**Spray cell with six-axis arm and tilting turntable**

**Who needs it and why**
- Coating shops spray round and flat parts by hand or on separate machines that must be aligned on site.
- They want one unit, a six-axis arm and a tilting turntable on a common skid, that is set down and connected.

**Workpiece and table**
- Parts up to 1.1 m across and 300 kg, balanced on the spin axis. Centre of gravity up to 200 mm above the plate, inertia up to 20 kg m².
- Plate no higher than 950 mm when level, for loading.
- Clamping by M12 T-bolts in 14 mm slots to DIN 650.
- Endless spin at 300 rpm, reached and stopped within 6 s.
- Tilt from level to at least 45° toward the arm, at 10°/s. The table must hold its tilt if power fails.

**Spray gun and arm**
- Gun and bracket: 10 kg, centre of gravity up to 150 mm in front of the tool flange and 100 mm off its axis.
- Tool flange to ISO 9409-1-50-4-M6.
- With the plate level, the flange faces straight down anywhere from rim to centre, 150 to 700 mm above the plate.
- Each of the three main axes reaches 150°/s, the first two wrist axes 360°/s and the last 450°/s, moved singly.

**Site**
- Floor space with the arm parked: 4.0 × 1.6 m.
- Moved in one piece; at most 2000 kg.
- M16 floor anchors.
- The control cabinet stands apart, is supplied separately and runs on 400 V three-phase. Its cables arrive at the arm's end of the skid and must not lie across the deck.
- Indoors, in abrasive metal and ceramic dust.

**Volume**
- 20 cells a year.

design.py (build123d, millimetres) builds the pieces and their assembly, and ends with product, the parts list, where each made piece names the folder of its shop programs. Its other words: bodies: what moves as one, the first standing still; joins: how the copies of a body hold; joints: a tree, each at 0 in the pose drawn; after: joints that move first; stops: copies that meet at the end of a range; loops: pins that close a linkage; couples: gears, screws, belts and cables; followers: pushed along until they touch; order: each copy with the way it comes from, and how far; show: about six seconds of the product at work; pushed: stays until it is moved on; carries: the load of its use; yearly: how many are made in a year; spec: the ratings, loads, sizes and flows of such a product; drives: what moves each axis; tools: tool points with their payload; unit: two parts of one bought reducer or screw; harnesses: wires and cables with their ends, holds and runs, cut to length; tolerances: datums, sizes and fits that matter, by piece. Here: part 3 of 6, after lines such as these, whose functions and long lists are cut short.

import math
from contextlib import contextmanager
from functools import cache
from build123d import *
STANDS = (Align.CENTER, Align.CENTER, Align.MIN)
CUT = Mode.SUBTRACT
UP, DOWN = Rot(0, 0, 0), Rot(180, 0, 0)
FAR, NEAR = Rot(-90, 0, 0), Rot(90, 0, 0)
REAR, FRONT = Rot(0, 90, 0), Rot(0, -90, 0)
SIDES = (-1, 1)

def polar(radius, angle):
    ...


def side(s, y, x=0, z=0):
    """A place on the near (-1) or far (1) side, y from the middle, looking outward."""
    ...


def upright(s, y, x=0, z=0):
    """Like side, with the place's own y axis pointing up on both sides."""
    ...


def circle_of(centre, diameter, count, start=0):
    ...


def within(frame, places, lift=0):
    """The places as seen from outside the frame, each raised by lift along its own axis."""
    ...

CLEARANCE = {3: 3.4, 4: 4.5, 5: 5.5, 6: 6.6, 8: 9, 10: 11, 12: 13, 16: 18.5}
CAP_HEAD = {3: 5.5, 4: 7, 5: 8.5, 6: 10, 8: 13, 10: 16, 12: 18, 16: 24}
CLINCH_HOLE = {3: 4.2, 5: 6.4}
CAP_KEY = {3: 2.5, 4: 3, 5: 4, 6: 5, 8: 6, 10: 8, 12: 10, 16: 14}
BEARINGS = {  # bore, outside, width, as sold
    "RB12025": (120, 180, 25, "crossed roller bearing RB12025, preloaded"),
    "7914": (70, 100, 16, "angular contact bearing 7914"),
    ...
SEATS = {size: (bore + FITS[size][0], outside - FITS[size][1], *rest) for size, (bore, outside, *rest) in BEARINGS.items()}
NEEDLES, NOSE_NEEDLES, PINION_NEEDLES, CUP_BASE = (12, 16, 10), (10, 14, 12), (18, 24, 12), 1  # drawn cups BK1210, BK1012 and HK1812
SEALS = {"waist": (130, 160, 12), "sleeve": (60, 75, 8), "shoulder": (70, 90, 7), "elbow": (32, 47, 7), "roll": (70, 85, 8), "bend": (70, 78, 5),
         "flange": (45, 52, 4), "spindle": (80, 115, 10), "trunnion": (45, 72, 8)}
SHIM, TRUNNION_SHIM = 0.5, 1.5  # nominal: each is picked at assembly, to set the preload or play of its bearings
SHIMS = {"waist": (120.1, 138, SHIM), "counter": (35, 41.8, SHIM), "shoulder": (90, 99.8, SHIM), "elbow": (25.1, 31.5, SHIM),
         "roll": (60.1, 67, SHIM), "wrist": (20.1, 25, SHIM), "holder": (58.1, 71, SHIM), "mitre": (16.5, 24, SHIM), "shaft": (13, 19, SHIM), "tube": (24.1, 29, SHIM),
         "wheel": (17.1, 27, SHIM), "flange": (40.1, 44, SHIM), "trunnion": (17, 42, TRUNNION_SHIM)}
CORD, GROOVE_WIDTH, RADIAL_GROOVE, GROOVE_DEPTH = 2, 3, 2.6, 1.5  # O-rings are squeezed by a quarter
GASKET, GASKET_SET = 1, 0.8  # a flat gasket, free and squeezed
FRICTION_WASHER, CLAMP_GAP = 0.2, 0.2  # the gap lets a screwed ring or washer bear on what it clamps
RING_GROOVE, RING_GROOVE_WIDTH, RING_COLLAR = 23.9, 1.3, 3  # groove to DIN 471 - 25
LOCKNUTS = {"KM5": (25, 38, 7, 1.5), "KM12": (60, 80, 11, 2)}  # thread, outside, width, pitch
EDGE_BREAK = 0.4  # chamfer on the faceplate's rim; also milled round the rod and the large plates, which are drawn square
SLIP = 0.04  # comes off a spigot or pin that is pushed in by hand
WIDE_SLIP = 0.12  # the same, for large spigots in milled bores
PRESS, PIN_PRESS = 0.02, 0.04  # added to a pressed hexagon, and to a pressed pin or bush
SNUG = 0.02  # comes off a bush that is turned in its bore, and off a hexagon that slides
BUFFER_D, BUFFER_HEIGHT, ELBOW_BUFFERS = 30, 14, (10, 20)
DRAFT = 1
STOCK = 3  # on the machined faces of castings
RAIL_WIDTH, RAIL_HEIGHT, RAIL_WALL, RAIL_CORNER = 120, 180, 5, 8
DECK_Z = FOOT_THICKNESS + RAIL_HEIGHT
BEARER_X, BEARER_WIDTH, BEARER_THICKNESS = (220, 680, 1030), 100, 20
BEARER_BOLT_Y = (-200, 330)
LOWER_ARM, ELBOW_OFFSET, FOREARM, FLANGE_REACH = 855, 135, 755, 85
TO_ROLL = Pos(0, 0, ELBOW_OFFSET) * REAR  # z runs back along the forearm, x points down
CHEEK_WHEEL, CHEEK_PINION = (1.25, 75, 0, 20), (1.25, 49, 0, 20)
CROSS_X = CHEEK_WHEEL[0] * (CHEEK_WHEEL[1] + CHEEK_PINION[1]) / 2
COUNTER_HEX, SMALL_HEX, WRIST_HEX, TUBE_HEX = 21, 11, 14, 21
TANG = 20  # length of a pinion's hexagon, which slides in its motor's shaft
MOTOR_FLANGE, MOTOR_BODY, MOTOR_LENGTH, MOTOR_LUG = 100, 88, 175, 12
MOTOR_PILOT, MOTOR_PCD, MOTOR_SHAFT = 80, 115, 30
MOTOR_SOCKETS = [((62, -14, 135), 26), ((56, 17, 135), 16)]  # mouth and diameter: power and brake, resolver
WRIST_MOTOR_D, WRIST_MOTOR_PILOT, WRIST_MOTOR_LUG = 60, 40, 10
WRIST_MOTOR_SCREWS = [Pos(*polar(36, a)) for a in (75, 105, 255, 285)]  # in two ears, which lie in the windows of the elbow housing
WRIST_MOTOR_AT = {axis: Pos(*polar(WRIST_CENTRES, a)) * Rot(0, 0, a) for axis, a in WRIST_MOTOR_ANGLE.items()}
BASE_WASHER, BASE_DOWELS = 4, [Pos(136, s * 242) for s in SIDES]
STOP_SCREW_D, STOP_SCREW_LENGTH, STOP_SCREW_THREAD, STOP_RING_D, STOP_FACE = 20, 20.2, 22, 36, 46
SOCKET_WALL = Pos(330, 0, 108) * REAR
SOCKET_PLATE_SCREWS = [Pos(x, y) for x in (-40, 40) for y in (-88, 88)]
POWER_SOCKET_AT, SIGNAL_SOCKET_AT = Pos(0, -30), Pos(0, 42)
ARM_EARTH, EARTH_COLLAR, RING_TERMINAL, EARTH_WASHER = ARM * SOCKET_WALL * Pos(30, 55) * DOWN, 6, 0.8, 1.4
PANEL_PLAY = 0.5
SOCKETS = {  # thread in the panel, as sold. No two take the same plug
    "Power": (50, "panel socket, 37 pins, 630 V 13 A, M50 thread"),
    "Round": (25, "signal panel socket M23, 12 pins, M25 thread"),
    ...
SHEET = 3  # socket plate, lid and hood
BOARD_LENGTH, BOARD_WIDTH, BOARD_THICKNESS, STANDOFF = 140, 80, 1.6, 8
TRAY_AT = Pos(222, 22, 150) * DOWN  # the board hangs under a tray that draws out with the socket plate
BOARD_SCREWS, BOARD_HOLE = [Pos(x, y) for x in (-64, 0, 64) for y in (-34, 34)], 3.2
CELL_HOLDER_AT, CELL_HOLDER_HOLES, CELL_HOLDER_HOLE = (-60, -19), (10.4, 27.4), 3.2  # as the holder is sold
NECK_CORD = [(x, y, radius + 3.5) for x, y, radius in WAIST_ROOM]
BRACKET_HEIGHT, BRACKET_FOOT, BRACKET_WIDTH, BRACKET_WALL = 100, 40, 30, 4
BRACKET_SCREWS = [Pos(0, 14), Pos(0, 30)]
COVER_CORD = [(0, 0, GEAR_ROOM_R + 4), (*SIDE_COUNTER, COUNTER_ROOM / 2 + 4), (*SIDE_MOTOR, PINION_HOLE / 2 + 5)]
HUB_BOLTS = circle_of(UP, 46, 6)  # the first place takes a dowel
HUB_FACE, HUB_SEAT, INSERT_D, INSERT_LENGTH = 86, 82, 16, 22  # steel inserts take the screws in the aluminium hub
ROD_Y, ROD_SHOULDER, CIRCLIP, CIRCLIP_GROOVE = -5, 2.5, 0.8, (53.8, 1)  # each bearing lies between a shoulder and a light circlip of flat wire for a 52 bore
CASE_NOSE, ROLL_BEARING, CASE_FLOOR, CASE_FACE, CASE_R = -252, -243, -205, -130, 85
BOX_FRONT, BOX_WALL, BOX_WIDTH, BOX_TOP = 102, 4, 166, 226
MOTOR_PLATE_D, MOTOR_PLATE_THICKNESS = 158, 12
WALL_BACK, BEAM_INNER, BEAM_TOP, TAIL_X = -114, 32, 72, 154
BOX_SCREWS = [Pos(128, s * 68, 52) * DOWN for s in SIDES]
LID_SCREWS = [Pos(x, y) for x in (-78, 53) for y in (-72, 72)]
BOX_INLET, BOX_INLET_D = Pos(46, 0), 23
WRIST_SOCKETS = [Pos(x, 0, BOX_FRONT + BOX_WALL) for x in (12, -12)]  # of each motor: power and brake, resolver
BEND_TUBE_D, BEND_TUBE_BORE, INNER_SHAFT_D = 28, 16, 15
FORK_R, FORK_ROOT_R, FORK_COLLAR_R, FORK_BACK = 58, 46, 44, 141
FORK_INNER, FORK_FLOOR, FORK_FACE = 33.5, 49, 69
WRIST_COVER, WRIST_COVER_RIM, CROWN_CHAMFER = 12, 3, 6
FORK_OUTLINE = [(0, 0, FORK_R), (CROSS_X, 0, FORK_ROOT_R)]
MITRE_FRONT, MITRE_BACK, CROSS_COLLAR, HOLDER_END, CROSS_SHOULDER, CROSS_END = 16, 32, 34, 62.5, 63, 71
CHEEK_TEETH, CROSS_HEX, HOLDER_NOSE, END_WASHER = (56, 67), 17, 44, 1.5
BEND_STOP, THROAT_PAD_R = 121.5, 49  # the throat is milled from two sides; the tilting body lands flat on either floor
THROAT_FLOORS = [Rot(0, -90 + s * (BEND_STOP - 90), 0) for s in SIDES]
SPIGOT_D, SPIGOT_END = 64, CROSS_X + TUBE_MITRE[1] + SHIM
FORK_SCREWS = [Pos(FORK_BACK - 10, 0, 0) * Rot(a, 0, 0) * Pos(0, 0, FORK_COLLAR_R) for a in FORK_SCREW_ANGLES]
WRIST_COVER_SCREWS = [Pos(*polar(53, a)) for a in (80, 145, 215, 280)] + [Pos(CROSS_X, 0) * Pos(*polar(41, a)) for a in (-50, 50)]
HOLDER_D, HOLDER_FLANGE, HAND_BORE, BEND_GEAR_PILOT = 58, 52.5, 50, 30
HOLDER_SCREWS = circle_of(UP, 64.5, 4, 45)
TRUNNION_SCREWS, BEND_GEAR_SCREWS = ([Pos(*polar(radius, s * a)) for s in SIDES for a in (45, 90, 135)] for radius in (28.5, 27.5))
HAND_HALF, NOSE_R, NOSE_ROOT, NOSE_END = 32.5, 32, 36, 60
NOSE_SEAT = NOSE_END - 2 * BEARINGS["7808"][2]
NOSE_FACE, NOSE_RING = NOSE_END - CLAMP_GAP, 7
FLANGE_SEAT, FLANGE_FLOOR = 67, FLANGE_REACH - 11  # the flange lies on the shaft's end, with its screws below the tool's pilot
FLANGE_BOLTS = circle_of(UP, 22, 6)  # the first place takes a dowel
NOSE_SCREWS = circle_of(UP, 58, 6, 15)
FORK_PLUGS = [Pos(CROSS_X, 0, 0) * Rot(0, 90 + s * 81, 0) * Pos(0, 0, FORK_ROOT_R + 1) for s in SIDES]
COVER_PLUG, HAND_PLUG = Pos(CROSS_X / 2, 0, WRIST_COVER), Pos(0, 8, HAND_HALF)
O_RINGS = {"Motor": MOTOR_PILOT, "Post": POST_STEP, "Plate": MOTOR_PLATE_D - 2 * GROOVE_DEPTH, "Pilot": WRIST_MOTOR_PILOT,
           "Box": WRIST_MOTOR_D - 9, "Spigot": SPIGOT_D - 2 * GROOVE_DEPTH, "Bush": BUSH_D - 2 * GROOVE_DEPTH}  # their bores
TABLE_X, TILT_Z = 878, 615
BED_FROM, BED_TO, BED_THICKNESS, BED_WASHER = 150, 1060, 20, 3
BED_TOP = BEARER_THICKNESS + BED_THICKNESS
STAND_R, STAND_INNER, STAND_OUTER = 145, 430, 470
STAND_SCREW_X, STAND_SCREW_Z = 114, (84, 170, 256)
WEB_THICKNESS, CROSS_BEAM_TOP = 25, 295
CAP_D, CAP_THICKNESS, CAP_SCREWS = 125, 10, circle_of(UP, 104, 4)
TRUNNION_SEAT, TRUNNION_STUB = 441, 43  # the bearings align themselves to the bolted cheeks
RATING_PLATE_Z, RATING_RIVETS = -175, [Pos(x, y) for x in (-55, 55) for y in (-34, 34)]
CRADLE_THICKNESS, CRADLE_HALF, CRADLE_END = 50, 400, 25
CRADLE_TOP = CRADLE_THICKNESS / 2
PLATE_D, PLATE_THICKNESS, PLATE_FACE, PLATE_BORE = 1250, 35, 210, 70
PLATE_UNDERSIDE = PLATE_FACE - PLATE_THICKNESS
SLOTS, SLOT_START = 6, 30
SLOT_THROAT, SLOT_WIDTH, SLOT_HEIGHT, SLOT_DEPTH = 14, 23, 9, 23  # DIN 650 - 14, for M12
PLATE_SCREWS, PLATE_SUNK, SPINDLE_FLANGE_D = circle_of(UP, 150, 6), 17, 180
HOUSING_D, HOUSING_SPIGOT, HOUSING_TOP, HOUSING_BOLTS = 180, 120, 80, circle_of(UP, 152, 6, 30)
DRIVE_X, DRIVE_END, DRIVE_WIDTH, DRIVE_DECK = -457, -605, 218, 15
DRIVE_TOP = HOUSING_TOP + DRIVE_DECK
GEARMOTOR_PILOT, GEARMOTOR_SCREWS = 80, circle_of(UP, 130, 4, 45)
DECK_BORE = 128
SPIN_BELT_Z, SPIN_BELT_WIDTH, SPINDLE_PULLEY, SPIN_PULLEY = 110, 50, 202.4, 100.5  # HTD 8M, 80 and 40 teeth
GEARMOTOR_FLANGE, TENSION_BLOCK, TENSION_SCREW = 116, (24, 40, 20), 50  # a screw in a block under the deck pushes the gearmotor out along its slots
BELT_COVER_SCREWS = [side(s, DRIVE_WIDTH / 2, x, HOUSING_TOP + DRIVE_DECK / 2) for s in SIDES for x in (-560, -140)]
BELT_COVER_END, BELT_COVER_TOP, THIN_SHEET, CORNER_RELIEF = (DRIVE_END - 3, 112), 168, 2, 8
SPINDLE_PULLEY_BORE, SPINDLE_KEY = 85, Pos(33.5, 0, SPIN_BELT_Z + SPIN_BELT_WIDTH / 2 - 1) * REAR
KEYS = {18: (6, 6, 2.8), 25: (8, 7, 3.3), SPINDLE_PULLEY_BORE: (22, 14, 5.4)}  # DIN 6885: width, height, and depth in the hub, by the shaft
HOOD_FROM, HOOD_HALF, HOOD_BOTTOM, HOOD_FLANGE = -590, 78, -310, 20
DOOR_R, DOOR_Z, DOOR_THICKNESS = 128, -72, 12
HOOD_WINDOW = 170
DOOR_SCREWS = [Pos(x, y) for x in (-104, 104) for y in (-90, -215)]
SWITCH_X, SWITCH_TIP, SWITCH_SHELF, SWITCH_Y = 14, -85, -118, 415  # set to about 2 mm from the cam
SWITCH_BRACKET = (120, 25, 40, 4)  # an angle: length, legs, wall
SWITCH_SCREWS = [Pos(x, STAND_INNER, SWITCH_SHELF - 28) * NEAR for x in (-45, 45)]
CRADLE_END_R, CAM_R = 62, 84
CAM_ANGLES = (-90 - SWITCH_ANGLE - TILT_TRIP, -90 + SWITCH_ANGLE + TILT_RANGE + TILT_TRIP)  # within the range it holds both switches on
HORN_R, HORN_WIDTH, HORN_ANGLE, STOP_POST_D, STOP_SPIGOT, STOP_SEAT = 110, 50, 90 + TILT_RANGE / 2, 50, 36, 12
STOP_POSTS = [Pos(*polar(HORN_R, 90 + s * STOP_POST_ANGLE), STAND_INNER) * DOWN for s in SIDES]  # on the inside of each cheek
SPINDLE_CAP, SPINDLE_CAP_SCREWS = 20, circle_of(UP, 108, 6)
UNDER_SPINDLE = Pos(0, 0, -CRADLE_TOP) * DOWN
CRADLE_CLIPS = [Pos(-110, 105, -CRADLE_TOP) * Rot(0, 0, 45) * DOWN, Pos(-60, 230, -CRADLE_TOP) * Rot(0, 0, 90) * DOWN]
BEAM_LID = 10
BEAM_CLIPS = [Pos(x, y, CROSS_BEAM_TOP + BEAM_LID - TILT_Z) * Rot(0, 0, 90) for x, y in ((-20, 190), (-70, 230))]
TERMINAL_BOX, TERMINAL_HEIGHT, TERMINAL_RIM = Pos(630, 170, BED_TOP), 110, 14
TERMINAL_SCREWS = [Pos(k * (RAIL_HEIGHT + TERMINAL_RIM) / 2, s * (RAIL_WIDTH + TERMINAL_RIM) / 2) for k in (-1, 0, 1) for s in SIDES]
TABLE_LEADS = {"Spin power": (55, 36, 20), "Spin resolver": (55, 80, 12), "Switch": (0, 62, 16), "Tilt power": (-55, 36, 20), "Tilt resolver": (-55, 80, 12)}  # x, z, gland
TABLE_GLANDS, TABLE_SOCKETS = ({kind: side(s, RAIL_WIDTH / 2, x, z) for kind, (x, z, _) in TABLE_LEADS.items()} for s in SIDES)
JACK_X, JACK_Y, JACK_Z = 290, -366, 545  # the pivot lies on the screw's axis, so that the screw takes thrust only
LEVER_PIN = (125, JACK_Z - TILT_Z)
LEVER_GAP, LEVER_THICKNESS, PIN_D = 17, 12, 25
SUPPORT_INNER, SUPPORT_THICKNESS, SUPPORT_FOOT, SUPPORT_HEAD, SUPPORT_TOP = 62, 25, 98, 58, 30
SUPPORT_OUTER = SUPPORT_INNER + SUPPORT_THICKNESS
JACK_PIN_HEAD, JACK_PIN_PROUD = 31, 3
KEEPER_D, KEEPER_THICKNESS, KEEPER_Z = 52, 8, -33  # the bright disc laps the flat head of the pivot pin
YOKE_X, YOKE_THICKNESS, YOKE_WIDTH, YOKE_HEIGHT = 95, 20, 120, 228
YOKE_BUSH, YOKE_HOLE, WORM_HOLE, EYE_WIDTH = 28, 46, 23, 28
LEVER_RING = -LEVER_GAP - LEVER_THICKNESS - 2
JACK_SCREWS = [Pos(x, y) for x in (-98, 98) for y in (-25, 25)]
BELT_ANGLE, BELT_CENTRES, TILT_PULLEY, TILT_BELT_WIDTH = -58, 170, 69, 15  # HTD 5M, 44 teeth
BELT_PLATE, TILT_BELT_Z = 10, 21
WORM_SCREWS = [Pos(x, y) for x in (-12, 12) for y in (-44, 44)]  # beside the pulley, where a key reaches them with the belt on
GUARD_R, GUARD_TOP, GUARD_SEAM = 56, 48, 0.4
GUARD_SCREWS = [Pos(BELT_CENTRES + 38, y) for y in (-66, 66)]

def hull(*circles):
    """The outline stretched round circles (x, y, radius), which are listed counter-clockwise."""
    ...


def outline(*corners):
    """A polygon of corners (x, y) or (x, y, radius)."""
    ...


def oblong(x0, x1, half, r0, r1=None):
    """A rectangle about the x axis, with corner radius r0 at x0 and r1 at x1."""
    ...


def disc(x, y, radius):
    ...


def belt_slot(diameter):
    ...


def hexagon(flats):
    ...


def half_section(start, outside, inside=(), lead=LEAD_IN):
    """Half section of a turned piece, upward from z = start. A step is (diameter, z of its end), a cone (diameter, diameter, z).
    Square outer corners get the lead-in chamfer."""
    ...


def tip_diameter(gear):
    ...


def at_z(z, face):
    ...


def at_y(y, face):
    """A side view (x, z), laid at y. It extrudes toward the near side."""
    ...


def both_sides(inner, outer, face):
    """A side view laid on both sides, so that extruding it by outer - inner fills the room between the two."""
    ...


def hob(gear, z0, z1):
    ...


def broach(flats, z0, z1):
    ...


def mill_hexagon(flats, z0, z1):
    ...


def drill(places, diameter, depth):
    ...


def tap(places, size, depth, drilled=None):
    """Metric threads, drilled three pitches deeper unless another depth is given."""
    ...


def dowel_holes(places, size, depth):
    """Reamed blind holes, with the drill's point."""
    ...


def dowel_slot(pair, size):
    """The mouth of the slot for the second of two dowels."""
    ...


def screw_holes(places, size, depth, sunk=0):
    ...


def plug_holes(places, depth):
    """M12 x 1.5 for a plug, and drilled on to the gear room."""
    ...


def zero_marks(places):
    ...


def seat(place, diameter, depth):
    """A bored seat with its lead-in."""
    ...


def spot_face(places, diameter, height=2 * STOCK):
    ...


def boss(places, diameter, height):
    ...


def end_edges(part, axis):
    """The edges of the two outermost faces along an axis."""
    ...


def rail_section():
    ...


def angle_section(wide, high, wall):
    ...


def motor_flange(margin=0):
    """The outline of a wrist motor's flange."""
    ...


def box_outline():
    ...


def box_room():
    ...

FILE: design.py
@cache
def make_connection_box():
    with BuildPart() as box:
        extrude(at_z(BOX_FRONT, box_outline()), TAIL_X - BOX_FRONT)
        extrude(at_z(BOX_FRONT + BOX_WALL, box_room()), TAIL_X - BOX_FRONT, mode=CUT)
        floor = Pos(0, 0, BOX_FRONT + BOX_WALL)
        drill(within(floor, WRIST_MOTOR_AT.values()), WRIST_MOTOR_D - 8, BOX_WALL)
        drill([floor * BOX_INLET], BOX_INLET_D, BOX_WALL)
        tap(within(Pos(0, 0, TAIL_X), LID_SCREWS), 4, 9)
        tap(within(TO_ROLL.inverse(), BOX_SCREWS, -20), 6, 12, drilled=14)
    return box.part


@cache
def make_box_lid():
    with BuildPart() as lid:
        extrude(box_outline(), SHEET)
        screw_holes(within(UP, LID_SCREWS, SHEET), 4, SHEET)
    return lid.part


def gasket(outside, inside, places):
    with BuildPart() as sheet:
        extrude(outside, GASKET)
        extrude(inside, GASKET, mode=CUT)
        screw_holes(within(UP, places, GASKET), 4, GASKET)
    return sheet.part


@cache
def make_lid_gasket():
    return gasket(box_outline(), box_room(), LID_SCREWS)


# ================================================================ arm: wrist
@cache
def fork_skin():
    with BuildPart() as skin:
        extrude(at_y(0, hull(*((x, z, r + 1) for x, z, r in FORK_OUTLINE))), FORK_FACE + STOCK, both=True, taper=DRAFT)
        boss([Pos(CROSS_X + 8, 0, 0) * REAR], 2 * FORK_COLLAR_R, FORK_BACK + STOCK - CROSS_X - 8)
    return skin.part


@cache
def fork_casting():
    half, throat = [(-70, -72), (86, -72), (59, -28, 3), (52, -28, 3), (40, -8, 3)], FORK_INNER + STOCK
    with BuildPart() as casting:
        add(fork_skin())
        extrude(at_y(throat, outline(*half, *((x, -z, *r) for x, z, *r in half[::-1]))), 2 * throat, mode=CUT)
        boss([side(s, FORK_INNER - STOCK) for s in SIDES], 2 * THROAT_PAD_R, 2 * STOCK + 1)
        drill([side(1, FORK_FACE + STOCK, CROSS_X)], HOLDER_D - 2 * STOCK, 2 * (FORK_FACE + STOCK))  # chamber of the mitre gears
        spot_face([Pos(CROSS_X, 0, 0) * REAR], HOLDER_D + 2 - 2 * STOCK, FORK_BACK)
    return casting.part


def gear_pocket():
    return hull((0, 0, 48.5), (CROSS_X, 0, 36))


@cache
def make_wrist_fork():
    _, seal_d, seal_width = SEALS["bend"]
    with BuildPart() as fork:
        add(fork_casting())
        split(bisect_by=Plane.YZ.offset(FORK_BACK), keep=Keep.BOTTOM)
        spot_face([side(s, FORK_FACE) for s in SIDES], 300)
        extrude(both_sides(FORK_FLOOR, FORK_FACE, gear_pocket()), FORK_FACE - FORK_FLOOR, mode=CUT)
        for s in SIDES:
            seat(side(s, FORK_FLOOR), *SEATS["61814"][1:3])
            drill([side(s, FORK_FLOOR)], 85, FORK_FLOOR - FORK_INNER - seal_width)
            seat(side(s, FORK_INNER + seal_width), seal_d, seal_width + STOCK)
            seat(side(s, FORK_FLOOR, CROSS_X), HOLDER_D, FORK_FLOOR - MITRE_FRONT)
            tap(within(side(s, FORK_FLOOR, CROSS_X), HOLDER_SCREWS), 3, 8)
            tap(within(side(s, FORK_FACE), WRIST_COVER_SCREWS), 4, 9)
        back = Pos(FORK_BACK, 0, 0) * REAR
        seat(back, SPIGOT_D, FORK_BACK - SPIGOT_END + 0.5)
        drill([back], HOLDER_D + 2, FORK_BACK - CROSS_X - MITRE_FRONT)
        screw_holes(FORK_SCREWS, 6, 14, sunk=5)
        with Locations(*within(UP, THROAT_FLOORS, -HAND_HALF)):
            Box(3 * THROAT_PAD_R, 2 * FORK_INNER, 2 * THROAT_PAD_R, align=STANDS, mode=CUT)
        plug_holes(FORK_PLUGS, 26)
        zero_marks([Pos(-FORK_R - 0.4, FORK_INNER + 7, 0) * FRONT])
    return fork.part


def cover_crown():
    return hull(*((x, y, r - 9) for x, y, r in FORK_OUTLINE))


@cache
def make_wrist_cover():
    with BuildPart() as cover:
        extrude(hull(*FORK_OUTLINE), WRIST_COVER_RIM)
        extrude(cover_crown(), WRIST_COVER)
        chamfer(cover.faces().sort_by(Axis.Z)[-1].edges(), CROWN_CHAMFER)
        screw_holes(within(UP, WRIST_COVER_SCREWS, WRIST_COVER), 4, WRIST_COVER)
        drill([Pos(x, 0) * DOWN for x in (0, CROSS_X)], 32, WRIST_COVER - 3)  # room for the gears' hubs
        drill([COVER_PLUG], 12, WRIST_COVER)  # M12 x 1.5
    return cover.part


@cache
def make_cover_gasket():
    return gasket(hull(*FORK_OUTLINE), gear_pocket(), WRIST_COVER_SCREWS)

def twin_seats():
    """The bore of a holder: two bearings back to back against a land."""
    _, outside, width, _ = SEATS["32904"]
    return [(outside, CROSS_COLLAR + width), (33, HOLDER_END - width), (outside, HOLDER_END)]


@cache
def make_bevel_holder():
    """A shim under its flange sets the mitre's backlash."""
    with BuildPart() as holder:
        revolve(half_section(CROSS_COLLAR, [(HOLDER_D - SLIP, FORK_FLOOR + SHIM), (SHIMS["holder"][1], HOLDER_FLANGE), (HOLDER_NOSE, HOLDER_END)], twin_seats()))
        screw_holes(within(UP, HOLDER_SCREWS, HOLDER_FLANGE), 3, 3)
    return holder.part


@cache
def make_hollow_trunnion():
    with BuildPart() as trunnion:
        revolve(half_section(HAND_HALF - 3, [(HAND_BORE - SLIP, HAND_HALF), (SEATS["61814"][0], FORK_FLOOR), (75, HOLDER_FLANGE), (HOLDER_NOSE, HOLDER_END)], twin_seats()))
        screw_holes(within(UP, TRUNNION_SCREWS, HOLDER_FLANGE), 3, HOLDER_FLANGE - HAND_HALF)
    return trunnion.part


@cache
def make_cross_shaft():
    journal, end = SEATS["32904"][0], CROSS_END - CLAMP_GAP
    with BuildPart() as shaft:
        revolve(half_section(MITRE_FRONT, [(16, MITRE_BACK), (25, CROSS_COLLAR), (journal, CROSS_SHOULDER - 1), (journal, 19.4, CROSS_SHOULDER), (19.4, end)]))
        mill_hexagon(WRIST_HEX + PRESS, MITRE_FRONT, MITRE_BACK)
        mill_hexagon(CROSS_HEX + PRESS, CROSS_SHOULDER, end)
        tap([Pos(0, 0, end)], 5, 13)
    return shaft.part


def cupped_wheel(gear):
    low, top = CHEEK_TEETH
    with BuildPart() as wheel:
        revolve(half_section(low, [(tip_diameter(gear), top), (29, CROSS_END)], [(HOLDER_NOSE + 2, CROSS_SHOULDER), (CROSS_HEX - 1, CROSS_END)]))
        broach(CROSS_HEX, low, CROSS_END)
        hob(gear, low, top)
    return wheel.part


@cache
def make_cheek_pinion():
    return cupped_wheel(CHEEK_PINION)


@cache
def make_cheek_wheel():
    return cupped_wheel(CHEEK_WHEEL)


@cache
def make_bend_gear():
    with BuildPart() as gear:
        revolve(half_section(HAND_HALF - 3, [(BEND_GEAR_PILOT - SLIP, HAND_HALF), (SEATS["61814"][0], FORK_FLOOR),
                                             (75, CHEEK_TEETH[0]), (tip_diameter(CHEEK_WHEEL), CHEEK_TEETH[1])]))
        screw_holes(within(UP, BEND_GEAR_SCREWS, CHEEK_TEETH[1]), 5, CHEEK_TEETH[1] - HAND_HALF, sunk=8)
        drill([Pos(0, 0, CHEEK_TEETH[1])], 36, CHEEK_TEETH[1] - HAND_HALF - 8)
        hob(CHEEK_WHEEL, *CHEEK_TEETH)
    return gear.part


def hand_outline(nose):
    """The tilting body from the side, as far forward as nose."""
    return outline((-nose, -HAND_HALF), (HAND_HALF, -HAND_HALF, HAND_HALF - 1), (HAND_HALF, HAND_HALF, HAND_HALF - 1), (-nose, HAND_HALF))


@cache
def make_tilting_body():
    nose = Pos(-NOSE_FACE, 0, 0) * FRONT
    with BuildPart() as hand:
        extrude(at_y(HAND_HALF, hand_outline(NOSE_ROOT)), 2 * HAND_HALF)
        boss([Pos(-NOSE_ROOT, 0, 0) * FRONT], 2 * NOSE_R, NOSE_FACE - NOSE_ROOT)
        seat(nose, SEATS["7808"][1], NOSE_FACE - NOSE_SEAT)
        drill([nose], HAND_BORE, NOSE_FACE - 6)
        seat(side(-1, HAND_HALF), HAND_BORE, HAND_HALF + 18)
        seat(side(1, HAND_HALF), BEND_GEAR_PILOT, 4)
        tap(within(nose, NOSE_SCREWS), 3, 10)
        tap(within(side(-1, HAND_HALF), TRUNNION_SCREWS), 3, 11)
        tap(within(side(1, HAND_HALF), BEND_GEAR_SCREWS), 5, 9.5)
        drill([HAND_PLUG], 12, 12)  # M12 x 1.5
        zero_marks([side(1, NOSE_R, 3 - NOSE_FACE)])
    return hand.part


@cache
def make_nose_ring():
    top, (_, seal_d, seal_width) = NOSE_END + NOSE_RING, SEALS["flange"]
    with BuildPart() as ring:
        revolve(half_section(NOSE_END, [(2 * NOSE_R, top)], [(49, top - seal_width), (seal_d, top)]))
        screw_holes(within(UP, NOSE_SCREWS, top), 3, NOSE_RING)
    return ring.part


@cache
def make_flange_shaft():
    end = Pos(0, 0, FLANGE_SEAT)
    with BuildPart() as shaft:
        revolve(half_section(MITRE_FRONT, [(16, MITRE_BACK), (28, NOSE_SEAT - 4), (43.5, NOSE_SEAT), (SEATS["7808"][0], FLANGE_SEAT)]))
        mill_hexagon(WRIST_HEX + PRESS, MITRE_FRONT, MITRE_BACK)
        tap(within(end, FLANGE_BOLTS[1:]), 5, 11)
        dowel_holes([end * FLANGE_BOLTS[0]], 6, 7)
    return shaft.part


@cache
def make_tool_flange():
    face, floor = Pos(0, 0, FLANGE_REACH), Pos(0, 0, FLANGE_FLOOR)
    with BuildPart() as flange:  # ISO 9409-1-50-4-M6
        revolve(half_section(NOSE_END + SHIM, [(SEALS["flange"][0], FLANGE_REACH - 13), (63, FLANGE_REACH)],
                             [(SEATS["7808"][0] + SNUG, FLANGE_SEAT), (12, FLANGE_FLOOR), (31.5, FLANGE_REACH)]))
        screw_holes(within(floor, FLANGE_BOLTS[1:]), 5, FLANGE_FLOOR - FLANGE_SEAT)
        extrude(dowel_slot([floor, floor * FLANGE_BOLTS[0]], 6), FLANGE_SEAT - FLANGE_FLOOR, mode=CUT)  # the shaft's end centres it, the dowel clocks it
        tap(circle_of(face, 50, 4, 45), 6, 9, drilled=10.5)
        dowel_holes([face * Pos(25, 0)], 6, 7)
        zero_marks([side(1, 63 / 2, 0, FLANGE_REACH - 9)])
    return flange.part


# ================================================================ arm: electrics
@cache
def make_socket_plate():
    with BuildPart() as plate:
        extrude(oblong(-54, 54, 99, 6), SHEET)
        screw_holes(within(UP, SOCKET_PLATE_SCREWS, SHEET), 5, SHEET)
        drill(within(UP, [POWER_SOCKET_AT], SHEET), SOCKETS["Power"][0] + PANEL_PLAY, SHEET)
        drill(within(UP, [SIGNAL_SOCKET_AT], SHEET), SOCKETS["Round"][0] + PANEL_PLAY, SHEET)
    return plate.part


@cache
def make_board_tray():
    with BuildPart() as tray:
        extrude(oblong(-BOARD_LENGTH / 2 - 2, SOCKET_WALL.position.X - TRAY_AT.position.X, BOARD_WIDTH / 2 + 2, 5, 1), SHEET)
        drill(within(UP, BOARD_SCREWS, SHEET), CLINCH_HOLE[3], SHEET)
    return tray.part


@cache
def make_harness_bracket():
    with BuildPart() as bracket:
        extrude(angle_section(BRACKET_FOOT, BRACKET_HEIGHT, BRACKET_WALL), BRACKET_WIDTH / 2, both=True)
        screw_holes(within(UP, BRACKET_SCREWS, BRACKET_WALL), 6, BRACKET_WALL)
        drill([Pos(x, 0, BRACKET_HEIGHT - z) * NEAR for x in (-7, 7) for z in (8, 24)], 7, BRACKET_WALL)  # for cable ties
    return bracket.part


@cache
def make_measuring_board():
    with BuildPart() as board:
        Box(BOARD_LENGTH, BOARD_WIDTH, BOARD_THICKNESS, align=STANDS)
        drill(within(UP, BOARD_SCREWS, BOARD_THICKNESS), BOARD_HOLE, BOARD_THICKNESS)
        drill([Pos(*CELL_HOLDER_AT) * Pos(x, 0, BOARD_THICKNESS) for x in CELL_HOLDER_HOLES], CELL_HOLDER_HOLE, BOARD_THICKNESS)
    return board.part


# ================================================================ turntable: stand
@cache
def make_table_bed():
    with BuildPart() as bed:
        extrude(oblong(BED_FROM, BED_TO, STAND_OUTER, 5), BED_THICKNESS)
        screw_holes([Pos(x, y, BED_THICKNESS) for x in BEARER_X for y in BEARER_BOLT_Y], 16, BED_THICKNESS)
    return bed.part


@cache
def make_beam_web():
    with BuildPart() as web:
        extrude(oblong(BED_TOP, CROSS_BEAM_TOP, STAND_INNER, 2), WEB_THICKNESS / 2, both=True)
        tap([side(s, STAND_INNER, z) for s in SIDES for z in STAND_SCREW_Z], 16, 31)
    return web.part


@cache
def make_beam_lid():
    with BuildPart() as lid:
        extrude(oblong(-STAND_SCREW_X - 4, STAND_SCREW_X + 4, STAND_INNER - 2, 3), BEAM_LID)
        drill([Pos(clip.position.X, clip.position.Y, BEAM_LID) for clip in BEAM_CLIPS], 6, BEAM_LID)  # M6
    return lid.part


@cache
def make_side_bar():
    with BuildPart() as bar:
        start, end = JACK_X - SUPPORT_HEAD, TABLE_X - STAND_SCREW_X - WEB_THICKNESS / 2  # ties a jack support to the cross beam
        extrude(outline((start, BED_TOP), (end, BED_TOP), (end, DECK_Z), (start, DECK_Z)), SUPPORT_THICKNESS)
    return bar.part


def cheek_outline():
    foot = BED_TOP - TILT_Z
    return outline((-STAND_R, foot), (STAND_R, foot), (STAND_R, STAND_R, STAND_R - 25), (-STAND_R, STAND_R, STAND_R - 25))


@cache
def plain_cheek():
    face = Pos(0, 0, STAND_OUTER)
    with BuildPart() as cheek:
        extrude(at_z(STAND_INNER, cheek_outline()), STAND_OUTER - STAND_INNER)
        seat(face, SEATS["22209"][1], STAND_OUTER - TRUNNION_SEAT)
        drill([face], SEALS["trunnion"][1], STAND_OUTER - STAND_INNER)
        tap(within(face, CAP_SCREWS), 8, 17, drilled=STAND_OUTER - STAND_INNER)
        for post in STOP_POSTS:
            seat(post, STOP_SPIGOT, STOP_SEAT)
        tap(within(UP, STOP_POSTS, -STOP_SEAT), 12, 19, drilled=22)
        screw_holes([face * Pos(s * STAND_SCREW_X, z - TILT_Z) for s in SIDES for z in STAND_SCREW_Z], 16, STAND_OUTER - STAND_INNER, sunk=17)
    return cheek.part


@cache
def make_near_cheek():
    with BuildPart() as cheek:
        add(plain_cheek())
        tap(within(Pos(0, RATING_PLATE_Z, STAND_OUTER), RATING_RIVETS), 3, 8)
    return cheek.part


@cache
def make_far_cheek():
    with BuildPart() as cheek:
        add(plain_cheek())
        tap(within(upright(1, 0).inverse(), SWITCH_SCREWS), 8, 19)
    return cheek.part


@cache
def make_rating_plate():
    with BuildPart() as plate:
        extrude(oblong(-61, 61, 40, 3), 1)
        screw_holes(within(UP, RATING_RIVETS, 1), 3, 1)
    return plate.part


@cache
def make_trunnion():
    journal, _, width, _ = SEATS["22209"]
    head = TRUNNION_SEAT + width
    with BuildPart() as trunnion:
        revolve(half_section(CRADLE_HALF + TRUNNION_SHIM, [(TRUNNION_STUB - SLIP, CRADLE_HALF + CRADLE_END + 1), (journal, head), (54, head + 4)],
                             [(CLEARANCE[16], head - 13), (26, head + 4)]))
    return trunnion.part


@cache
def make_trunnion_cap():
    _, outside, width, _ = SEATS["22209"]
    top = STAND_OUTER + CAP_THICKNESS
    with BuildPart() as cap:
        revolve(half_section(TRUNNION_SEAT + width, [(outside - 0.2, STAND_OUTER), (CAP_D, top)]))
        drill([Pos(0, 0, STAND_OUTER)], 70, 10)
        screw_holes(within(UP, CAP_SCREWS, top), 8, CAP_THICKNESS, sunk=6)
    return cap.part


@cache
def make_switch_bracket():
    length, *legs, wall = SWITCH_BRACKET
    with BuildPart() as bracket:
        extrude(angle_section(*legs, wall), length / 2, both=True)
        drill([Pos(s * SWITCH_X, STAND_INNER - SWITCH_Y, wall) for s in SIDES], 12, wall)  # M12 x 1
        screw_holes([Pos(screw.position.X, 0, SWITCH_SHELF - screw.position.Z) * NEAR for screw in SWITCH_SCREWS], 8, wall)
    return bracket.part


@cache
def make_terminal_box():
    """Lies along x, as it is sawn."""
    lying = REAR * Pos(0, 0, -TERMINAL_HEIGHT / 2)
    with BuildPart() as box:
        extrude(rail_section(), TERMINAL_HEIGHT / 2, both=True)
        for kind, (_, _, gland) in TABLE_LEADS.items():
            drill([lying * TABLE_SOCKETS[kind]], SOCKETS[kind][0] + PANEL_PLAY, RAIL_WALL)
            drill([lying * TABLE_GLANDS[kind]], gland + PANEL_PLAY, RAIL_WALL)
    return box.part


def terminal_outline(margin):
    return oblong(-RAIL_HEIGHT / 2 - margin, RAIL_HEIGHT / 2 + margin, RAIL_WIDTH / 2 + margin, 6)


@cache
def make_terminal_rim():
    with BuildPart() as rim:
        extrude(terminal_outline(TERMINAL_RIM), RAIL_WALL)
        extrude(terminal_outline(-RAIL_WALL), RAIL_WALL, mode=CUT)
        drill(within(UP, TERMINAL_SCREWS, RAIL_WALL), 4, RAIL_WALL)  # M4
    return rim.part


@cache
def make_terminal_gasket():
    return gasket(terminal_outline(TERMINAL_RIM), terminal_outline(-RAIL_WALL), TERMINAL_SCREWS)


@cache
def make_terminal_lid():
    with BuildPart() as lid:
        extrude(terminal_outline(TERMINAL_RIM), SHEET)
        screw_holes(within(UP, TERMINAL_SCREWS, SHEET), 4, SHEET)
    return lid.part


# ================================================================ turntable: cradle and plate
def cradle_outline():
    half = [(150, CRADLE_HALF, 5), (-70, CRADLE_HALF, 5), (-70, 330, 25), (-268, 330, 12)]
    return outline(*half, *((x, -y, r) for x, y, r in half[::-1]))


@cache
def make_cradle_slab():
    top = Pos(0, 0, CRADLE_TOP)
    with BuildPart() as slab:
        extrude(cradle_outline(), CRADLE_TOP, both=True)
        seat(top, HOUSING_SPIGOT, CRADLE_THICKNESS)
        tap(within(top, HOUSING_BOLTS), 10, 23)
        tap([side(s, CRADLE_HALF) for s in SIDES], 16, 33)
        tap(CRADLE_CLIPS, 6, 11, drilled=CRADLE_THICKNESS)
    return slab.part


@cache
def make_cradle_end():
    with BuildPart() as end:
        with BuildSketch():
            Circle(CAM_R)
            Polygon((0, 0), *(polar(3 * CAM_R, angle) for angle in CAM_ANGLES), align=None, mode=Mode.INTERSECT)
            Circle(CRADLE_END_R)
            add(Rot(0, 0, HORN_ANGLE) * oblong(0, HORN_R + 14, HORN_WIDTH / 2, 6))
        extrude(amount=CRADLE_END)
        seat(Pos(0, 0, CRADLE_END), TRUNNION_STUB, CRADLE_END)
    return end.part


@cache
def make_stop_post():
    with BuildPart() as post:
        revolve(half_section(0.5 - STOP_SEAT, [(STOP_SPIGOT - SLIP, 0), (STOP_POST_D, CRADLE_END)], [(CLEARANCE[12], CRADLE_END - 13), (20, CRADLE_END)]))
    return post.part


@cache
def make_tilt_lever():
    x, z = LEVER_PIN
    with BuildPart() as lever:
        extrude(outline((-20, -CRADLE_TOP), (x + 26, z - 46, 27), (x + 24, -CRADLE_TOP)), LEVER_THICKNESS)
        drill([Pos(x, z, LEVER_THICKNESS)], PIN_D, LEVER_THICKNESS)
    return lever.part


def clevis_pin(groove, head, head_d):
    """A headed pin, with the groove of its retaining ring from z = groove."""
    with BuildPart() as pin:
        revolve(half_section(groove - RING_COLLAR, [(PIN_D - SLIP, groove), (RING_GROOVE, groove + RING_GROOVE_WIDTH), (PIN_D - SLIP, head), (head_d, head + 6)]))
    return pin.part


@cache
def make_lever_pin():
    return clevis_pin(LEVER_RING, LEVER_GAP + LEVER_THICKNESS, 34)


@cache
def make_spindle_housing():
    lower, upper, (_, seal_d, seal_width) = SEATS["32012"], SEATS["32014"], SEALS["spindle"]
    with BuildPart() as housing:
        revolve(half_section(-CRADLE_TOP, [(HOUSING_SPIGOT - WIDE_SLIP, CRADLE_TOP), (HOUSING_D, HOUSING_TOP), (DECK_BORE - 0.5, DRIVE_TOP)],
                             [(lower[1], lower[2] - CRADLE_TOP), (86, DRIVE_TOP - seal_width - upper[2]), (upper[1], DRIVE_TOP - seal_width), (seal_d, DRIVE_TOP)]))
        screw_holes(within(UP, HOUSING_BOLTS, HOUSING_TOP), 10, HOUSING_TOP - CRADLE_TOP)
        tap(within(UNDER_SPINDLE, SPINDLE_CAP_SCREWS), 5, 12)
    return housing.part


@cache
def make_spindle_cap():
    """Shuts the housing under the locknut, on flange sealant, and takes the grease nipple."""
    with BuildPart() as cap:
        revolve(half_section(0, [(HOUSING_SPIGOT - 1, SPINDLE_CAP)]))
        drill([DOWN], 88, SPINDLE_CAP - 6)
        drill([Pos(0, 0, SPINDLE_CAP)], 6, 6)  # M6
        screw_holes(within(UP, SPINDLE_CAP_SCREWS, SPINDLE_CAP), 5, SPINDLE_CAP)
    return cap.part


def key_slot():
    width = KEYS[SPINDLE_PULLEY_BORE][0]
    return hull(*((s * (SPIN_BELT_WIDTH - width) / 2, 0, width / 2) for s in SIDES))


@cache
def make_spindle():
    lower, upper, (land, _, seal_width) = SEATS["32012"], SEATS["32014"], SEALS["spindle"]
    with BuildPart() as spindle:
        revolve(half_section(-CRADLE_TOP - 12, [(LOCKNUTS["KM12"][0], -CRADLE_TOP), (57, 4 - CRADLE_TOP), (lower[0], 0), (68, DRIVE_TOP - seal_width - upper[2]),  # M60 x 2
                                                (upper[0], DRIVE_TOP - seal_width), (land, SPIN_BELT_Z - 3), (SPINDLE_PULLEY_BORE, SPIN_BELT_Z + SPIN_BELT_WIDTH + 1),
                                                (100, PLATE_UNDERSIDE - 12), (SPINDLE_FLANGE_D, PLATE_UNDERSIDE), (PLATE_BORE - WIDE_SLIP, PLATE_UNDERSIDE + 8)]))
        drill(within(UP, PLATE_SCREWS, PLATE_UNDERSIDE), 12, 12)  # M12
        extrude(SPINDLE_KEY * key_slot(), 10, mode=CUT)
    return spindle.part


@cache
def make_faceplate():
    floor = PLATE_FACE - SLOT_DEPTH
    half = [(SLOT_WIDTH / 2, floor), (SLOT_WIDTH / 2, floor + SLOT_HEIGHT), (SLOT_THROAT / 2, floor + SLOT_HEIGHT), (SLOT_THROAT / 2, PLATE_FACE + 1)]
    slot = Plane.YZ * outline(*half, *((-y, z) for y, z in half[::-1]))
    with BuildPart() as plate:
        boss([Pos(0, 0, PLATE_UNDERSIDE)], PLATE_D, PLATE_THICKNESS)
        chamfer(end_edges(plate, Axis.Z), EDGE_BREAK)
        drill([Pos(0, 0, PLATE_FACE)], PLATE_BORE, PLATE_THICKNESS)
        extrude([Rot(0, 0, SLOT_START + 360 * k / SLOTS) * slot for k in range(SLOTS)], PLATE_D, mode=CUT)
        screw_holes(within(UP, PLATE_SCREWS, PLATE_FACE), 12, PLATE_THICKNESS, sunk=PLATE_SUNK)
    return plate.part


@cache
def make_drive_deck():
    top = Pos(0, 0, DRIVE_TOP)
    with BuildPart() as deck:
        extrude(at_z(HOUSING_TOP, oblong(DRIVE_END, BELT_COVER_END[1], DRIVE_WIDTH / 2, 5, 60)), DRIVE_DECK)
        drill([top], DECK_BORE, DRIVE_DECK)
        screw_holes(within(top, HOUSING_BOLTS), 10, DRIVE_DECK)
        motor = top * Pos(DRIVE_X, 0)
        extrude(motor * belt_slot(GEARMOTOR_PILOT + PANEL_PLAY), -DRIVE_DECK, mode=CUT)
        extrude([screw * belt_slot(CLEARANCE[8]) for screw in within(motor, GEARMOTOR_SCREWS)], -DRIVE_DECK, mode=CUT)
        tap(BELT_COVER_SCREWS, 5, 10)
    return deck.part


@cache
def make_tension_block():
    height, width, thickness = TENSION_BLOCK
    with BuildPart() as block:
        extrude(oblong(-height / 2, height / 2, width / 2, 2), thickness)
        drill([DOWN], 10, thickness)  # M10
    return block.part


def bent_section(corners, thickness):
    """A strip bent left at right angles through outer corners (x, y); the inside radius is one thickness."""
    points = [Vector(c) for c in corners]
    left = [Vector(0, 0, 1).cross((b - a).normalized()) * thickness for a, b in zip(points, points[1:])]
    inner = [p + a + b for p, a, b in zip(points, [Vector(), *left], [*left, Vector()])]

    def rounded(row, radius):
        return [(p.X, p.Y, radius) if 0 < k < len(row) - 1 else (p.X, p.Y) for k, p in enumerate(row)]

    return outline(*rounded(points, 2 * thickness), *rounded(inner, thickness)[::-1])


def spindle_slot():
    return hull(*((x, 0, SPINDLE_FLANGE_D / 2 + 3) for x in (0, 150)))


@cache
def make_belt_cover():
    half, (end, mouth) = DRIVE_WIDTH / 2 + THIN_SHEET, BELT_COVER_END
    start = end + CORNER_RELIEF
    with BuildPart() as cover:
        extrude(Plane.YZ.offset(start) * bent_section([(half, HOUSING_TOP), (half, BELT_COVER_TOP), (-half, BELT_COVER_TOP), (-half, HOUSING_TOP)], THIN_SHEET), mouth - start)
        extrude(at_y(0, bent_section([(start, BELT_COVER_TOP), (end, BELT_COVER_TOP), (end, HOUSING_TOP)], THIN_SHEET)), half - CORNER_RELIEF, both=True)
        extrude(at_z(BELT_COVER_TOP, spindle_slot()), -THIN_SHEET, mode=CUT)
        screw_holes(within(UP, BELT_COVER_SCREWS, THIN_SHEET), 5, THIN_SHEET)
    return cover.part


@cache
def make_hood_front():
    seam = HOOD_FROM + HOOD_FLANGE
    with BuildPart() as front:
        extrude(at_z(HOOD_BOTTOM, bent_section([(seam, HOOD_HALF), (HOOD_FROM, HOOD_HALF), (HOOD_FROM, -HOOD_HALF), (seam, -HOOD_HALF)], SHEET)), HOUSING_TOP - HOOD_BOTTOM)
    return front.part


@cache
def make_hood_side():
    """Lies about the centre of its door's arch."""
    seam, foot, top = HOOD_FROM + HOOD_FLANGE - DRIVE_X, HOOD_BOTTOM - DOOR_Z, HOUSING_TOP - DOOR_Z
    with BuildPart() as wall:
        extrude(outline((seam, foot), (DOOR_R, foot, 5), (DOOR_R, 25, 100), (DOOR_R - 50, 110, 30), (DOOR_R - 50, top), (seam, top)), SHEET)
        drill([Pos(0, -60, SHEET)], HOOD_WINDOW, SHEET)
        drill(within(UP, DOOR_SCREWS, SHEET), CLINCH_HOLE[5], SHEET)
    return wall.part


@cache
def make_hood_door():
    foot = HOOD_BOTTOM - DOOR_Z
    with BuildPart() as door:
        extrude(hull((0, 0, DOOR_R), (5 - DOOR_R, foot + 5, 5), (DOOR_R - 5, foot + 5, 5)), DOOR_THICKNESS)
        screw_holes(within(UP, DOOR_SCREWS, DOOR_THICKNESS), 5, DOOR_THICKNESS, sunk=5)
    return door.part


# ================================================================ turntable: tilt drive
@cache
def make_jack_support():
    foot = BED_TOP - JACK_Z
    with BuildPart() as support:
        extrude(outline((-SUPPORT_FOOT, foot), (SUPPORT_FOOT, foot), (SUPPORT_HEAD, SUPPORT_TOP, 45), (-SUPPORT_HEAD, SUPPORT_TOP, 45)), SUPPORT_THICKNESS)
        drill([Pos(0, 0, SUPPORT_THICKNESS)], PIN_D, SUPPORT_THICKNESS)
        drill([Pos(0, KEEPER_Z, SUPPORT_THICKNESS)], 12, SUPPORT_THICKNESS)  # M12
    return support.part


@cache
def make_jack_pin():
    with BuildPart() as pin:
        revolve(half_section(YOKE_WIDTH / 2 - YOKE_THICKNESS - 1, [(PIN_D - SLIP, SUPPORT_OUTER), (JACK_PIN_HEAD, SUPPORT_OUTER + JACK_PIN_PROUD)]))
    return pin.part


@cache
def make_pin_keeper():
    end = 1 - SUPPORT_THICKNESS
    with BuildPart() as keeper:
        revolve(half_section(end, [(12, -4), (9.4, 0), (JACK_PIN_HEAD, JACK_PIN_PROUD), (KEEPER_D, KEEPER_THICKNESS)]))  # M12
        drill(circle_of(Pos(0, 0, KEEPER_THICKNESS), 36, 2), 3.5, 3)  # for a pin spanner
    return keeper.part


@cache
def make_yoke_plate():
    with BuildPart() as plate:
        extrude(oblong(-YOKE_HEIGHT / 2, YOKE_HEIGHT / 2, YOKE_WIDTH / 2, 3), YOKE_THICKNESS)
        drill([DOWN], YOKE_HOLE, YOKE_THICKNESS)
        screw_holes(within(DOWN, JACK_SCREWS), 12, YOKE_THICKNESS, sunk=8)
    return plate.part


@cache
def make_yoke_ear():
    with BuildPart() as ear:
        extrude(outline((-23, -23, 21), (YOKE_X, -60), (YOKE_X, 10), (-23, 25, 21)), YOKE_THICKNESS)
        drill([Pos(0, 0, YOKE_THICKNESS)], YOKE_BUSH, YOKE_THICKNESS)
    return ear.part


@cache
def make_belt_plate():
    half = [(BELT_CENTRES + 54, 82, 5), (BELT_CENTRES - 95, 82, 5), (BELT_CENTRES - 95, 56, 5), (-58, 56, 5)]
    top = Pos(0, 0, BELT_PLATE)
    with BuildPart() as plate:
        extrude(outline(*half, *((x, -y, r) for x, y, r in half[::-1])), BELT_PLATE)
        extrude(top * belt_slot(WORM_HOLE), -BELT_PLATE, mode=CUT)
        extrude([screw * belt_slot(CLEARANCE[6]) for screw in within(top, WORM_SCREWS)], -BELT_PLATE, mode=CUT)
        drill([top * Pos(BELT_CENTRES, 0)], MOTOR_PILOT + PANEL_PLAY, BELT_PLATE)
        drill(circle_of(top * Pos(BELT_CENTRES, 0), MOTOR_PCD, 4, 45), 8, BELT_PLATE)  # M8
        drill(within(top, GUARD_SCREWS), 10, BELT_PLATE)  # M10
    return plate.part


def guard_outline(inset=0):
    return hull((0, 0, GUARD_R - inset), (BELT_CENTRES, 0, GUARD_R - inset))


@cache
def make_guard_band():
    with BuildPart() as band:
        extrude(at_z(BELT_PLATE, guard_outline()), GUARD_TOP - THIN_SHEET - BELT_PLATE)
        extrude(guard_outline(THIN_SHEET), GUARD_TOP, mode=CUT)
        with Locations((BELT_CENTRES / 2, -GUARD_R)):
            Box(GUARD_SEAM, 10, 2 * GUARD_TOP, mode=CUT)  # welded seam
    return band.part


@cache
def make_guard_face():
    with BuildPart() as face:
        extrude(guard_outline(), THIN_SHEET)
    return face.part


@cache
def make_guard_lug():
    """Lies about its screw, with the guard's round end toward -x."""
    reach = (GUARD_SCREWS[0].position - Vector(BELT_CENTRES, 0)).length
    with BuildPart() as lug:
        extrude(oblong(-30, 13, 14, 1, 12), THIN_SHEET)
        drill([Pos(-reach, 0, THIN_SHEET)], 2 * GUARD_R, THIN_SHEET)
        screw_holes([Pos(0, 0, THIN_SHEET)], 10, THIN_SHEET)
    return lug.part


# ================================================================ bought parts
@cache
def make_cap_screw(size, length):
    with BuildPart() as screw:
        revolve(Plane.XZ * outline((0, -length), (size / 2 - 0.4, -length), (size / 2, 0.4 - length), (size / 2, 0), (CAP_HEAD[size] / 2, 0),
                                   (CAP_HEAD[size] / 2, 0.9 * size), (CAP_HEAD[size] / 2 - 0.1 * size, size), (0, size)))
        broach(CAP_KEY[size], 0.45 * size, size)
    return screw.part


@cache
def make_dowel(size, length):
    with BuildPart() as dowel:
        revolve(half_section(0, [(size, length)]))
    return dowel.part


@cache
def make_oil_plug():
    with BuildPart() as plug:
        revolve(half_section(-10, [(12, 0)]))
        broach(6, -5, 0)
    return plug.part


@cache
def plain_ring(bore, outside, width):
    with BuildPart() as ring:
        revolve(half_section(0, [(outside, width)], [(bore, width)], lead=0.3))
    return ring.part


def races(bearing):
    """Diameters of the inner track and of the shoulders of both rings."""
    bore, outside, *_ = BEARINGS[bearing]
    return [bore + share * (outside - bore) for share in (0.2, 0.32, 0.7)]


@cache
def make_inner_ring(bearing):
    (bore, _, width, _), (track, inner, _) = BEARINGS[bearing], races(bearing)
    with BuildPart() as ring:
        revolve(half_section(0, [(inner, 0.3 * width), (track, 0.7 * width), (inner, width)], [(bore, width)], lead=0))
    return ring.part

@cache
def make_outer_ring(bearing):
    (_, outside, width, _), (track, inner, outer) = BEARINGS[bearing], races(bearing)
    with BuildPart() as ring:
        revolve(half_section(0, [(outside, width)], [(outer, 0.3), (inner + 0.1, 0.3 * width + 0.05), (track + 0.1, 0.7 * width - 0.05),
                                                     (inner + 0.1, width - 0.3), (outer, width)], lead=0))
    return ring.part


@cache
def make_lip_seal(where):
    shaft, outside, width = SEALS[where]
    with BuildPart() as seal:
        revolve(half_section(0, [(outside, width)], [(shaft + 1, shaft, 1), (shaft, 2), (shaft, outside - 6, width)], lead=0))  # as fitted
    return seal.part


@cache
def make_locknut(size):
    thread, outside, width, _ = LOCKNUTS[size]
    with BuildPart() as nut:
        revolve(half_section(0, [(outside - 6, outside, 2), (outside, width)], [(thread, width)], lead=0))
        with PolarLocations(outside / 2, 4):
            Box(4, 5, 3 * width, mode=CUT)
    return nut.part


@cache
def make_shim(where):
    with BuildPart() as ring:
        bore, outside, thickness = SHIMS[where]
        revolve(half_section(0, [(outside, thickness)], [(bore, thickness)], lead=0))
        if where == "holder":
            screw_holes(within(UP, HOLDER_SCREWS, thickness), 3, thickness)
    return ring.part


def make_bed_washer():
    return plain_ring(17, 30, BED_WASHER)


def make_base_washer():
    return plain_ring(17, 30, BASE_WASHER)


def make_thread_insert():
    with BuildPart() as insert:
        revolve(half_section(-INSERT_LENGTH, [(INSERT_D, 0)], [(12, 0)]))
    return insert.part


@cache
def drawn_cup(size, base):
    """A drawn cup in one with its needles, from its open end"""
    bore, outside, width = size
    with BuildPart() as cup:
        revolve(half_section(0, [(outside, width)], lead=0.3))
        spot_face([UP], bore + SLIP, width - base)
    return cup.part


def make_needle_bearing():
    return drawn_cup(NEEDLES, CUP_BASE)


def make_nose_bearing():
    return drawn_cup(NOSE_NEEDLES, CUP_BASE)


def make_pinion_bearing():
    return drawn_cup(PINION_NEEDLES, 0)


def make_buffer_ring():
    return plain_ring(STOP_SCREW_D, STOP_RING_D, STOP_SCREW_LENGTH)


@cache
def make_shoulder_screw():
    """z = 0 is where its shoulder bears."""
    top = STOP_SCREW_LENGTH + 14
    with BuildPart() as screw:
        revolve(half_section(-STOP_SCREW_THREAD, [(16, 0), (STOP_SCREW_D - SLIP, STOP_SCREW_LENGTH), (30, top)]))
        broach(10, top - 8, top)
    return screw.part


@cache
def make_grease_nipple():
    with BuildPart() as nipple:
        revolve(half_section(-5, [(6, 3), (6, 4.5, 6), (4.5, 6.5, 7.5), (6.5, 4, 10)], lead=0))
        extrude(hexagon(7), 3)
    return nipple.part


@cache
def make_bore_circlip():
    with BuildPart() as ring:
        revolve(half_section(0, [(CIRCLIP_GROOVE[0], CIRCLIP)], [(47.4, CIRCLIP)], lead=0))
        extrude(oblong(0, CIRCLIP_GROOVE[0], 4, 1), CIRCLIP, mode=CUT)
    return ring.part


@cache
def make_friction_washer():
    with BuildPart() as washer:
        boss([UP], 69, FRICTION_WASHER)
        screw_holes(within(UP, HUB_BOLTS, FRICTION_WASHER), 12, FRICTION_WASHER)
    return washer.part


@cache
def make_retaining_ring():
    with BuildPart() as ring:
        revolve(half_section(0, [(28.7, 1.15)], [(RING_GROOVE, 1.15)], lead=0))
    return ring.part


@cache
def make_clinch_nut():
    with BuildPart() as nut:
        revolve(half_section(-0.9, [(CLINCH_HOLE[5], 0), (8.7, 2)], [(5, 2)], lead=0))
    return nut.part


@cache
def make_standoff():
    with BuildPart() as standoff:
        revolve(half_section(0, [(CLINCH_HOLE[3], STANDOFF)], [(3, STANDOFF)], lead=0))
    return standoff.part


@cache
def make_o_ring(where):
    """An O-ring at its free size; z = 0 lies halfway up its groove."""
    with BuildPart() as ring:
        Torus((O_RINGS[where] + CORD) / 2, CORD / 2)
    return ring.part


def laid_cord(circles):
    path = hull(*circles).outer_wire()
    with BuildPart() as ring:
        sweep(Plane(path @ 0, z_dir=path % 0) * disc(0, 0, CORD / 2), path)
    return ring.part


def make_neck_o_ring():
    return laid_cord(NECK_CORD)


@cache
def make_cover_o_ring():
    return laid_cord(COVER_CORD)


def make_thrust_washer():
    return plain_ring(16, 30, 1.5)


def make_earth_washer():
    return plain_ring(6.4, 11, EARTH_WASHER)


def make_end_washer():
    return plain_ring(5.3, 25, END_WASHER)


def make_shaft_bush():
    return plain_ring(INNER_SHAFT_D + 0.06, 17, 10)


@cache
def make_yoke_bush():
    with BuildPart() as bush:
        revolve(half_section(0, [(YOKE_BUSH + PIN_PRESS, YOKE_THICKNESS), (35, YOKE_THICKNESS + 1.5)], [(PIN_D, YOKE_THICKNESS + 1.5)], lead=0.3))
    return bush.part


@cache
def make_buffer(height):
    with BuildPart() as buffer:
        revolve(half_section(-11, [(8, 0), (BUFFER_D, BUFFER_D - 4, height)]))
    return buffer.part


def chamfered_square(width, corner):
    a, b = width / 2, width / 2 - corner
    return outline((a, -b), (a, b), (b, a), (-b, a), (-a, b), (-a, -b), (-b, -a), (b, -a))


def servo_case(socket_way):
    """Stator, brake and resolver in their case; the flange is at z = 0, the shaft toward -z."""
    with BuildPart() as case:
        extrude(chamfered_square(MOTOR_FLANGE, 7), MOTOR_LUG)
        extrude(chamfered_square(MOTOR_BODY - 4, 14), MOTOR_LENGTH - 40)
        extrude(at_z(MOTOR_LENGTH - 40, chamfered_square(MOTOR_BODY, 17)), 40)
        fillet(case.faces().sort_by(Axis.Z)[-1].edges(), 3)
        boss([DOWN], MOTOR_PILOT - SLIP, 4)
        screw_holes(circle_of(Pos(0, 0, MOTOR_LUG), MOTOR_PCD, 4, 45), 8, MOTOR_LUG)
        revolve(half_section(-4, [(22.1, 19.8), (49, 123.2), (22.1, 160)], lead=0), mode=CUT)
        for mouth, diameter in MOTOR_SOCKETS:
            socket = Pos(mouth) * socket_way
            boss([socket * DOWN], diameter, 34)
            extrude(socket * at_z(-14, oblong(-22, 0, diameter / 2 - 2, 2)), -20)
            drill([socket], diameter - 5, 2)
    return case.part


@cache
def make_main_motor():
    return servo_case(DOWN)


@cache
def make_tilt_motor():
    return servo_case(UP)


@cache
def make_main_rotor():
    with BuildPart() as rotor:
        revolve(half_section(-MOTOR_SHAFT, [(22, 20), (48, 123), (22, 158)]))
        broach(SMALL_HEX, -MOTOR_SHAFT, TANG + 1 - MOTOR_SHAFT)
    return rotor.part


def keyed(shaft, z0, z1, mode=Mode.ADD):
    """The key of a bought shaft, or the keyway of a bought hub."""
    width, _, depth = KEYS[shaft]
    with Locations((shaft / 2, 0, z0)):
        Box(2 * depth, width, z1 - z0, align=STANDS, mode=mode)


@cache
def make_tilt_rotor():
    with BuildPart() as rotor:
        revolve(half_section(-40, [(18, 2 - TILT_BELT_Z), (22, 20), (48, 123), (22, 158)]))
        keyed(18, -38, -TILT_BELT_Z)
    return rotor.part


@cache
def make_wrist_motor():
    front, back = CASE_FACE - 6, BOX_FRONT + BOX_WALL
    with BuildPart() as case:
        revolve(half_section(front, [(WRIST_MOTOR_PILOT - SLIP, CASE_FACE), (WRIST_MOTOR_D, BOX_FRONT - GROOVE_DEPTH), (O_RINGS["Box"], back)]))
        extrude(at_z(CASE_FACE, motor_flange()), WRIST_MOTOR_LUG)
        revolve(half_section(front, [(22.1, -60.2), (31, 30.2), (18.1, 90)], lead=0), mode=CUT)
        screw_holes(within(UP, WRIST_MOTOR_SCREWS, CASE_FACE + WRIST_MOTOR_LUG), 5, WRIST_MOTOR_LUG)
        extrude(WRIST_SOCKETS[0] * oblong(-5, 5, 7.1, 0.3), -9, mode=CUT)
        extrude(WRIST_SOCKETS[1] * oblong(-3.6, 3.6, 6.6, 0.3), -6, mode=CUT)
    return case.part


@cache
def make_wrist_rotor():
    end = CASE_FACE - MOTOR_PLATE_THICKNESS
    with BuildPart() as rotor:
        revolve(half_section(end, [(22, -60), (30, 30), (18, 88)]))
        broach(WRIST_HEX, end, end + TANG + 1)
    return rotor.part
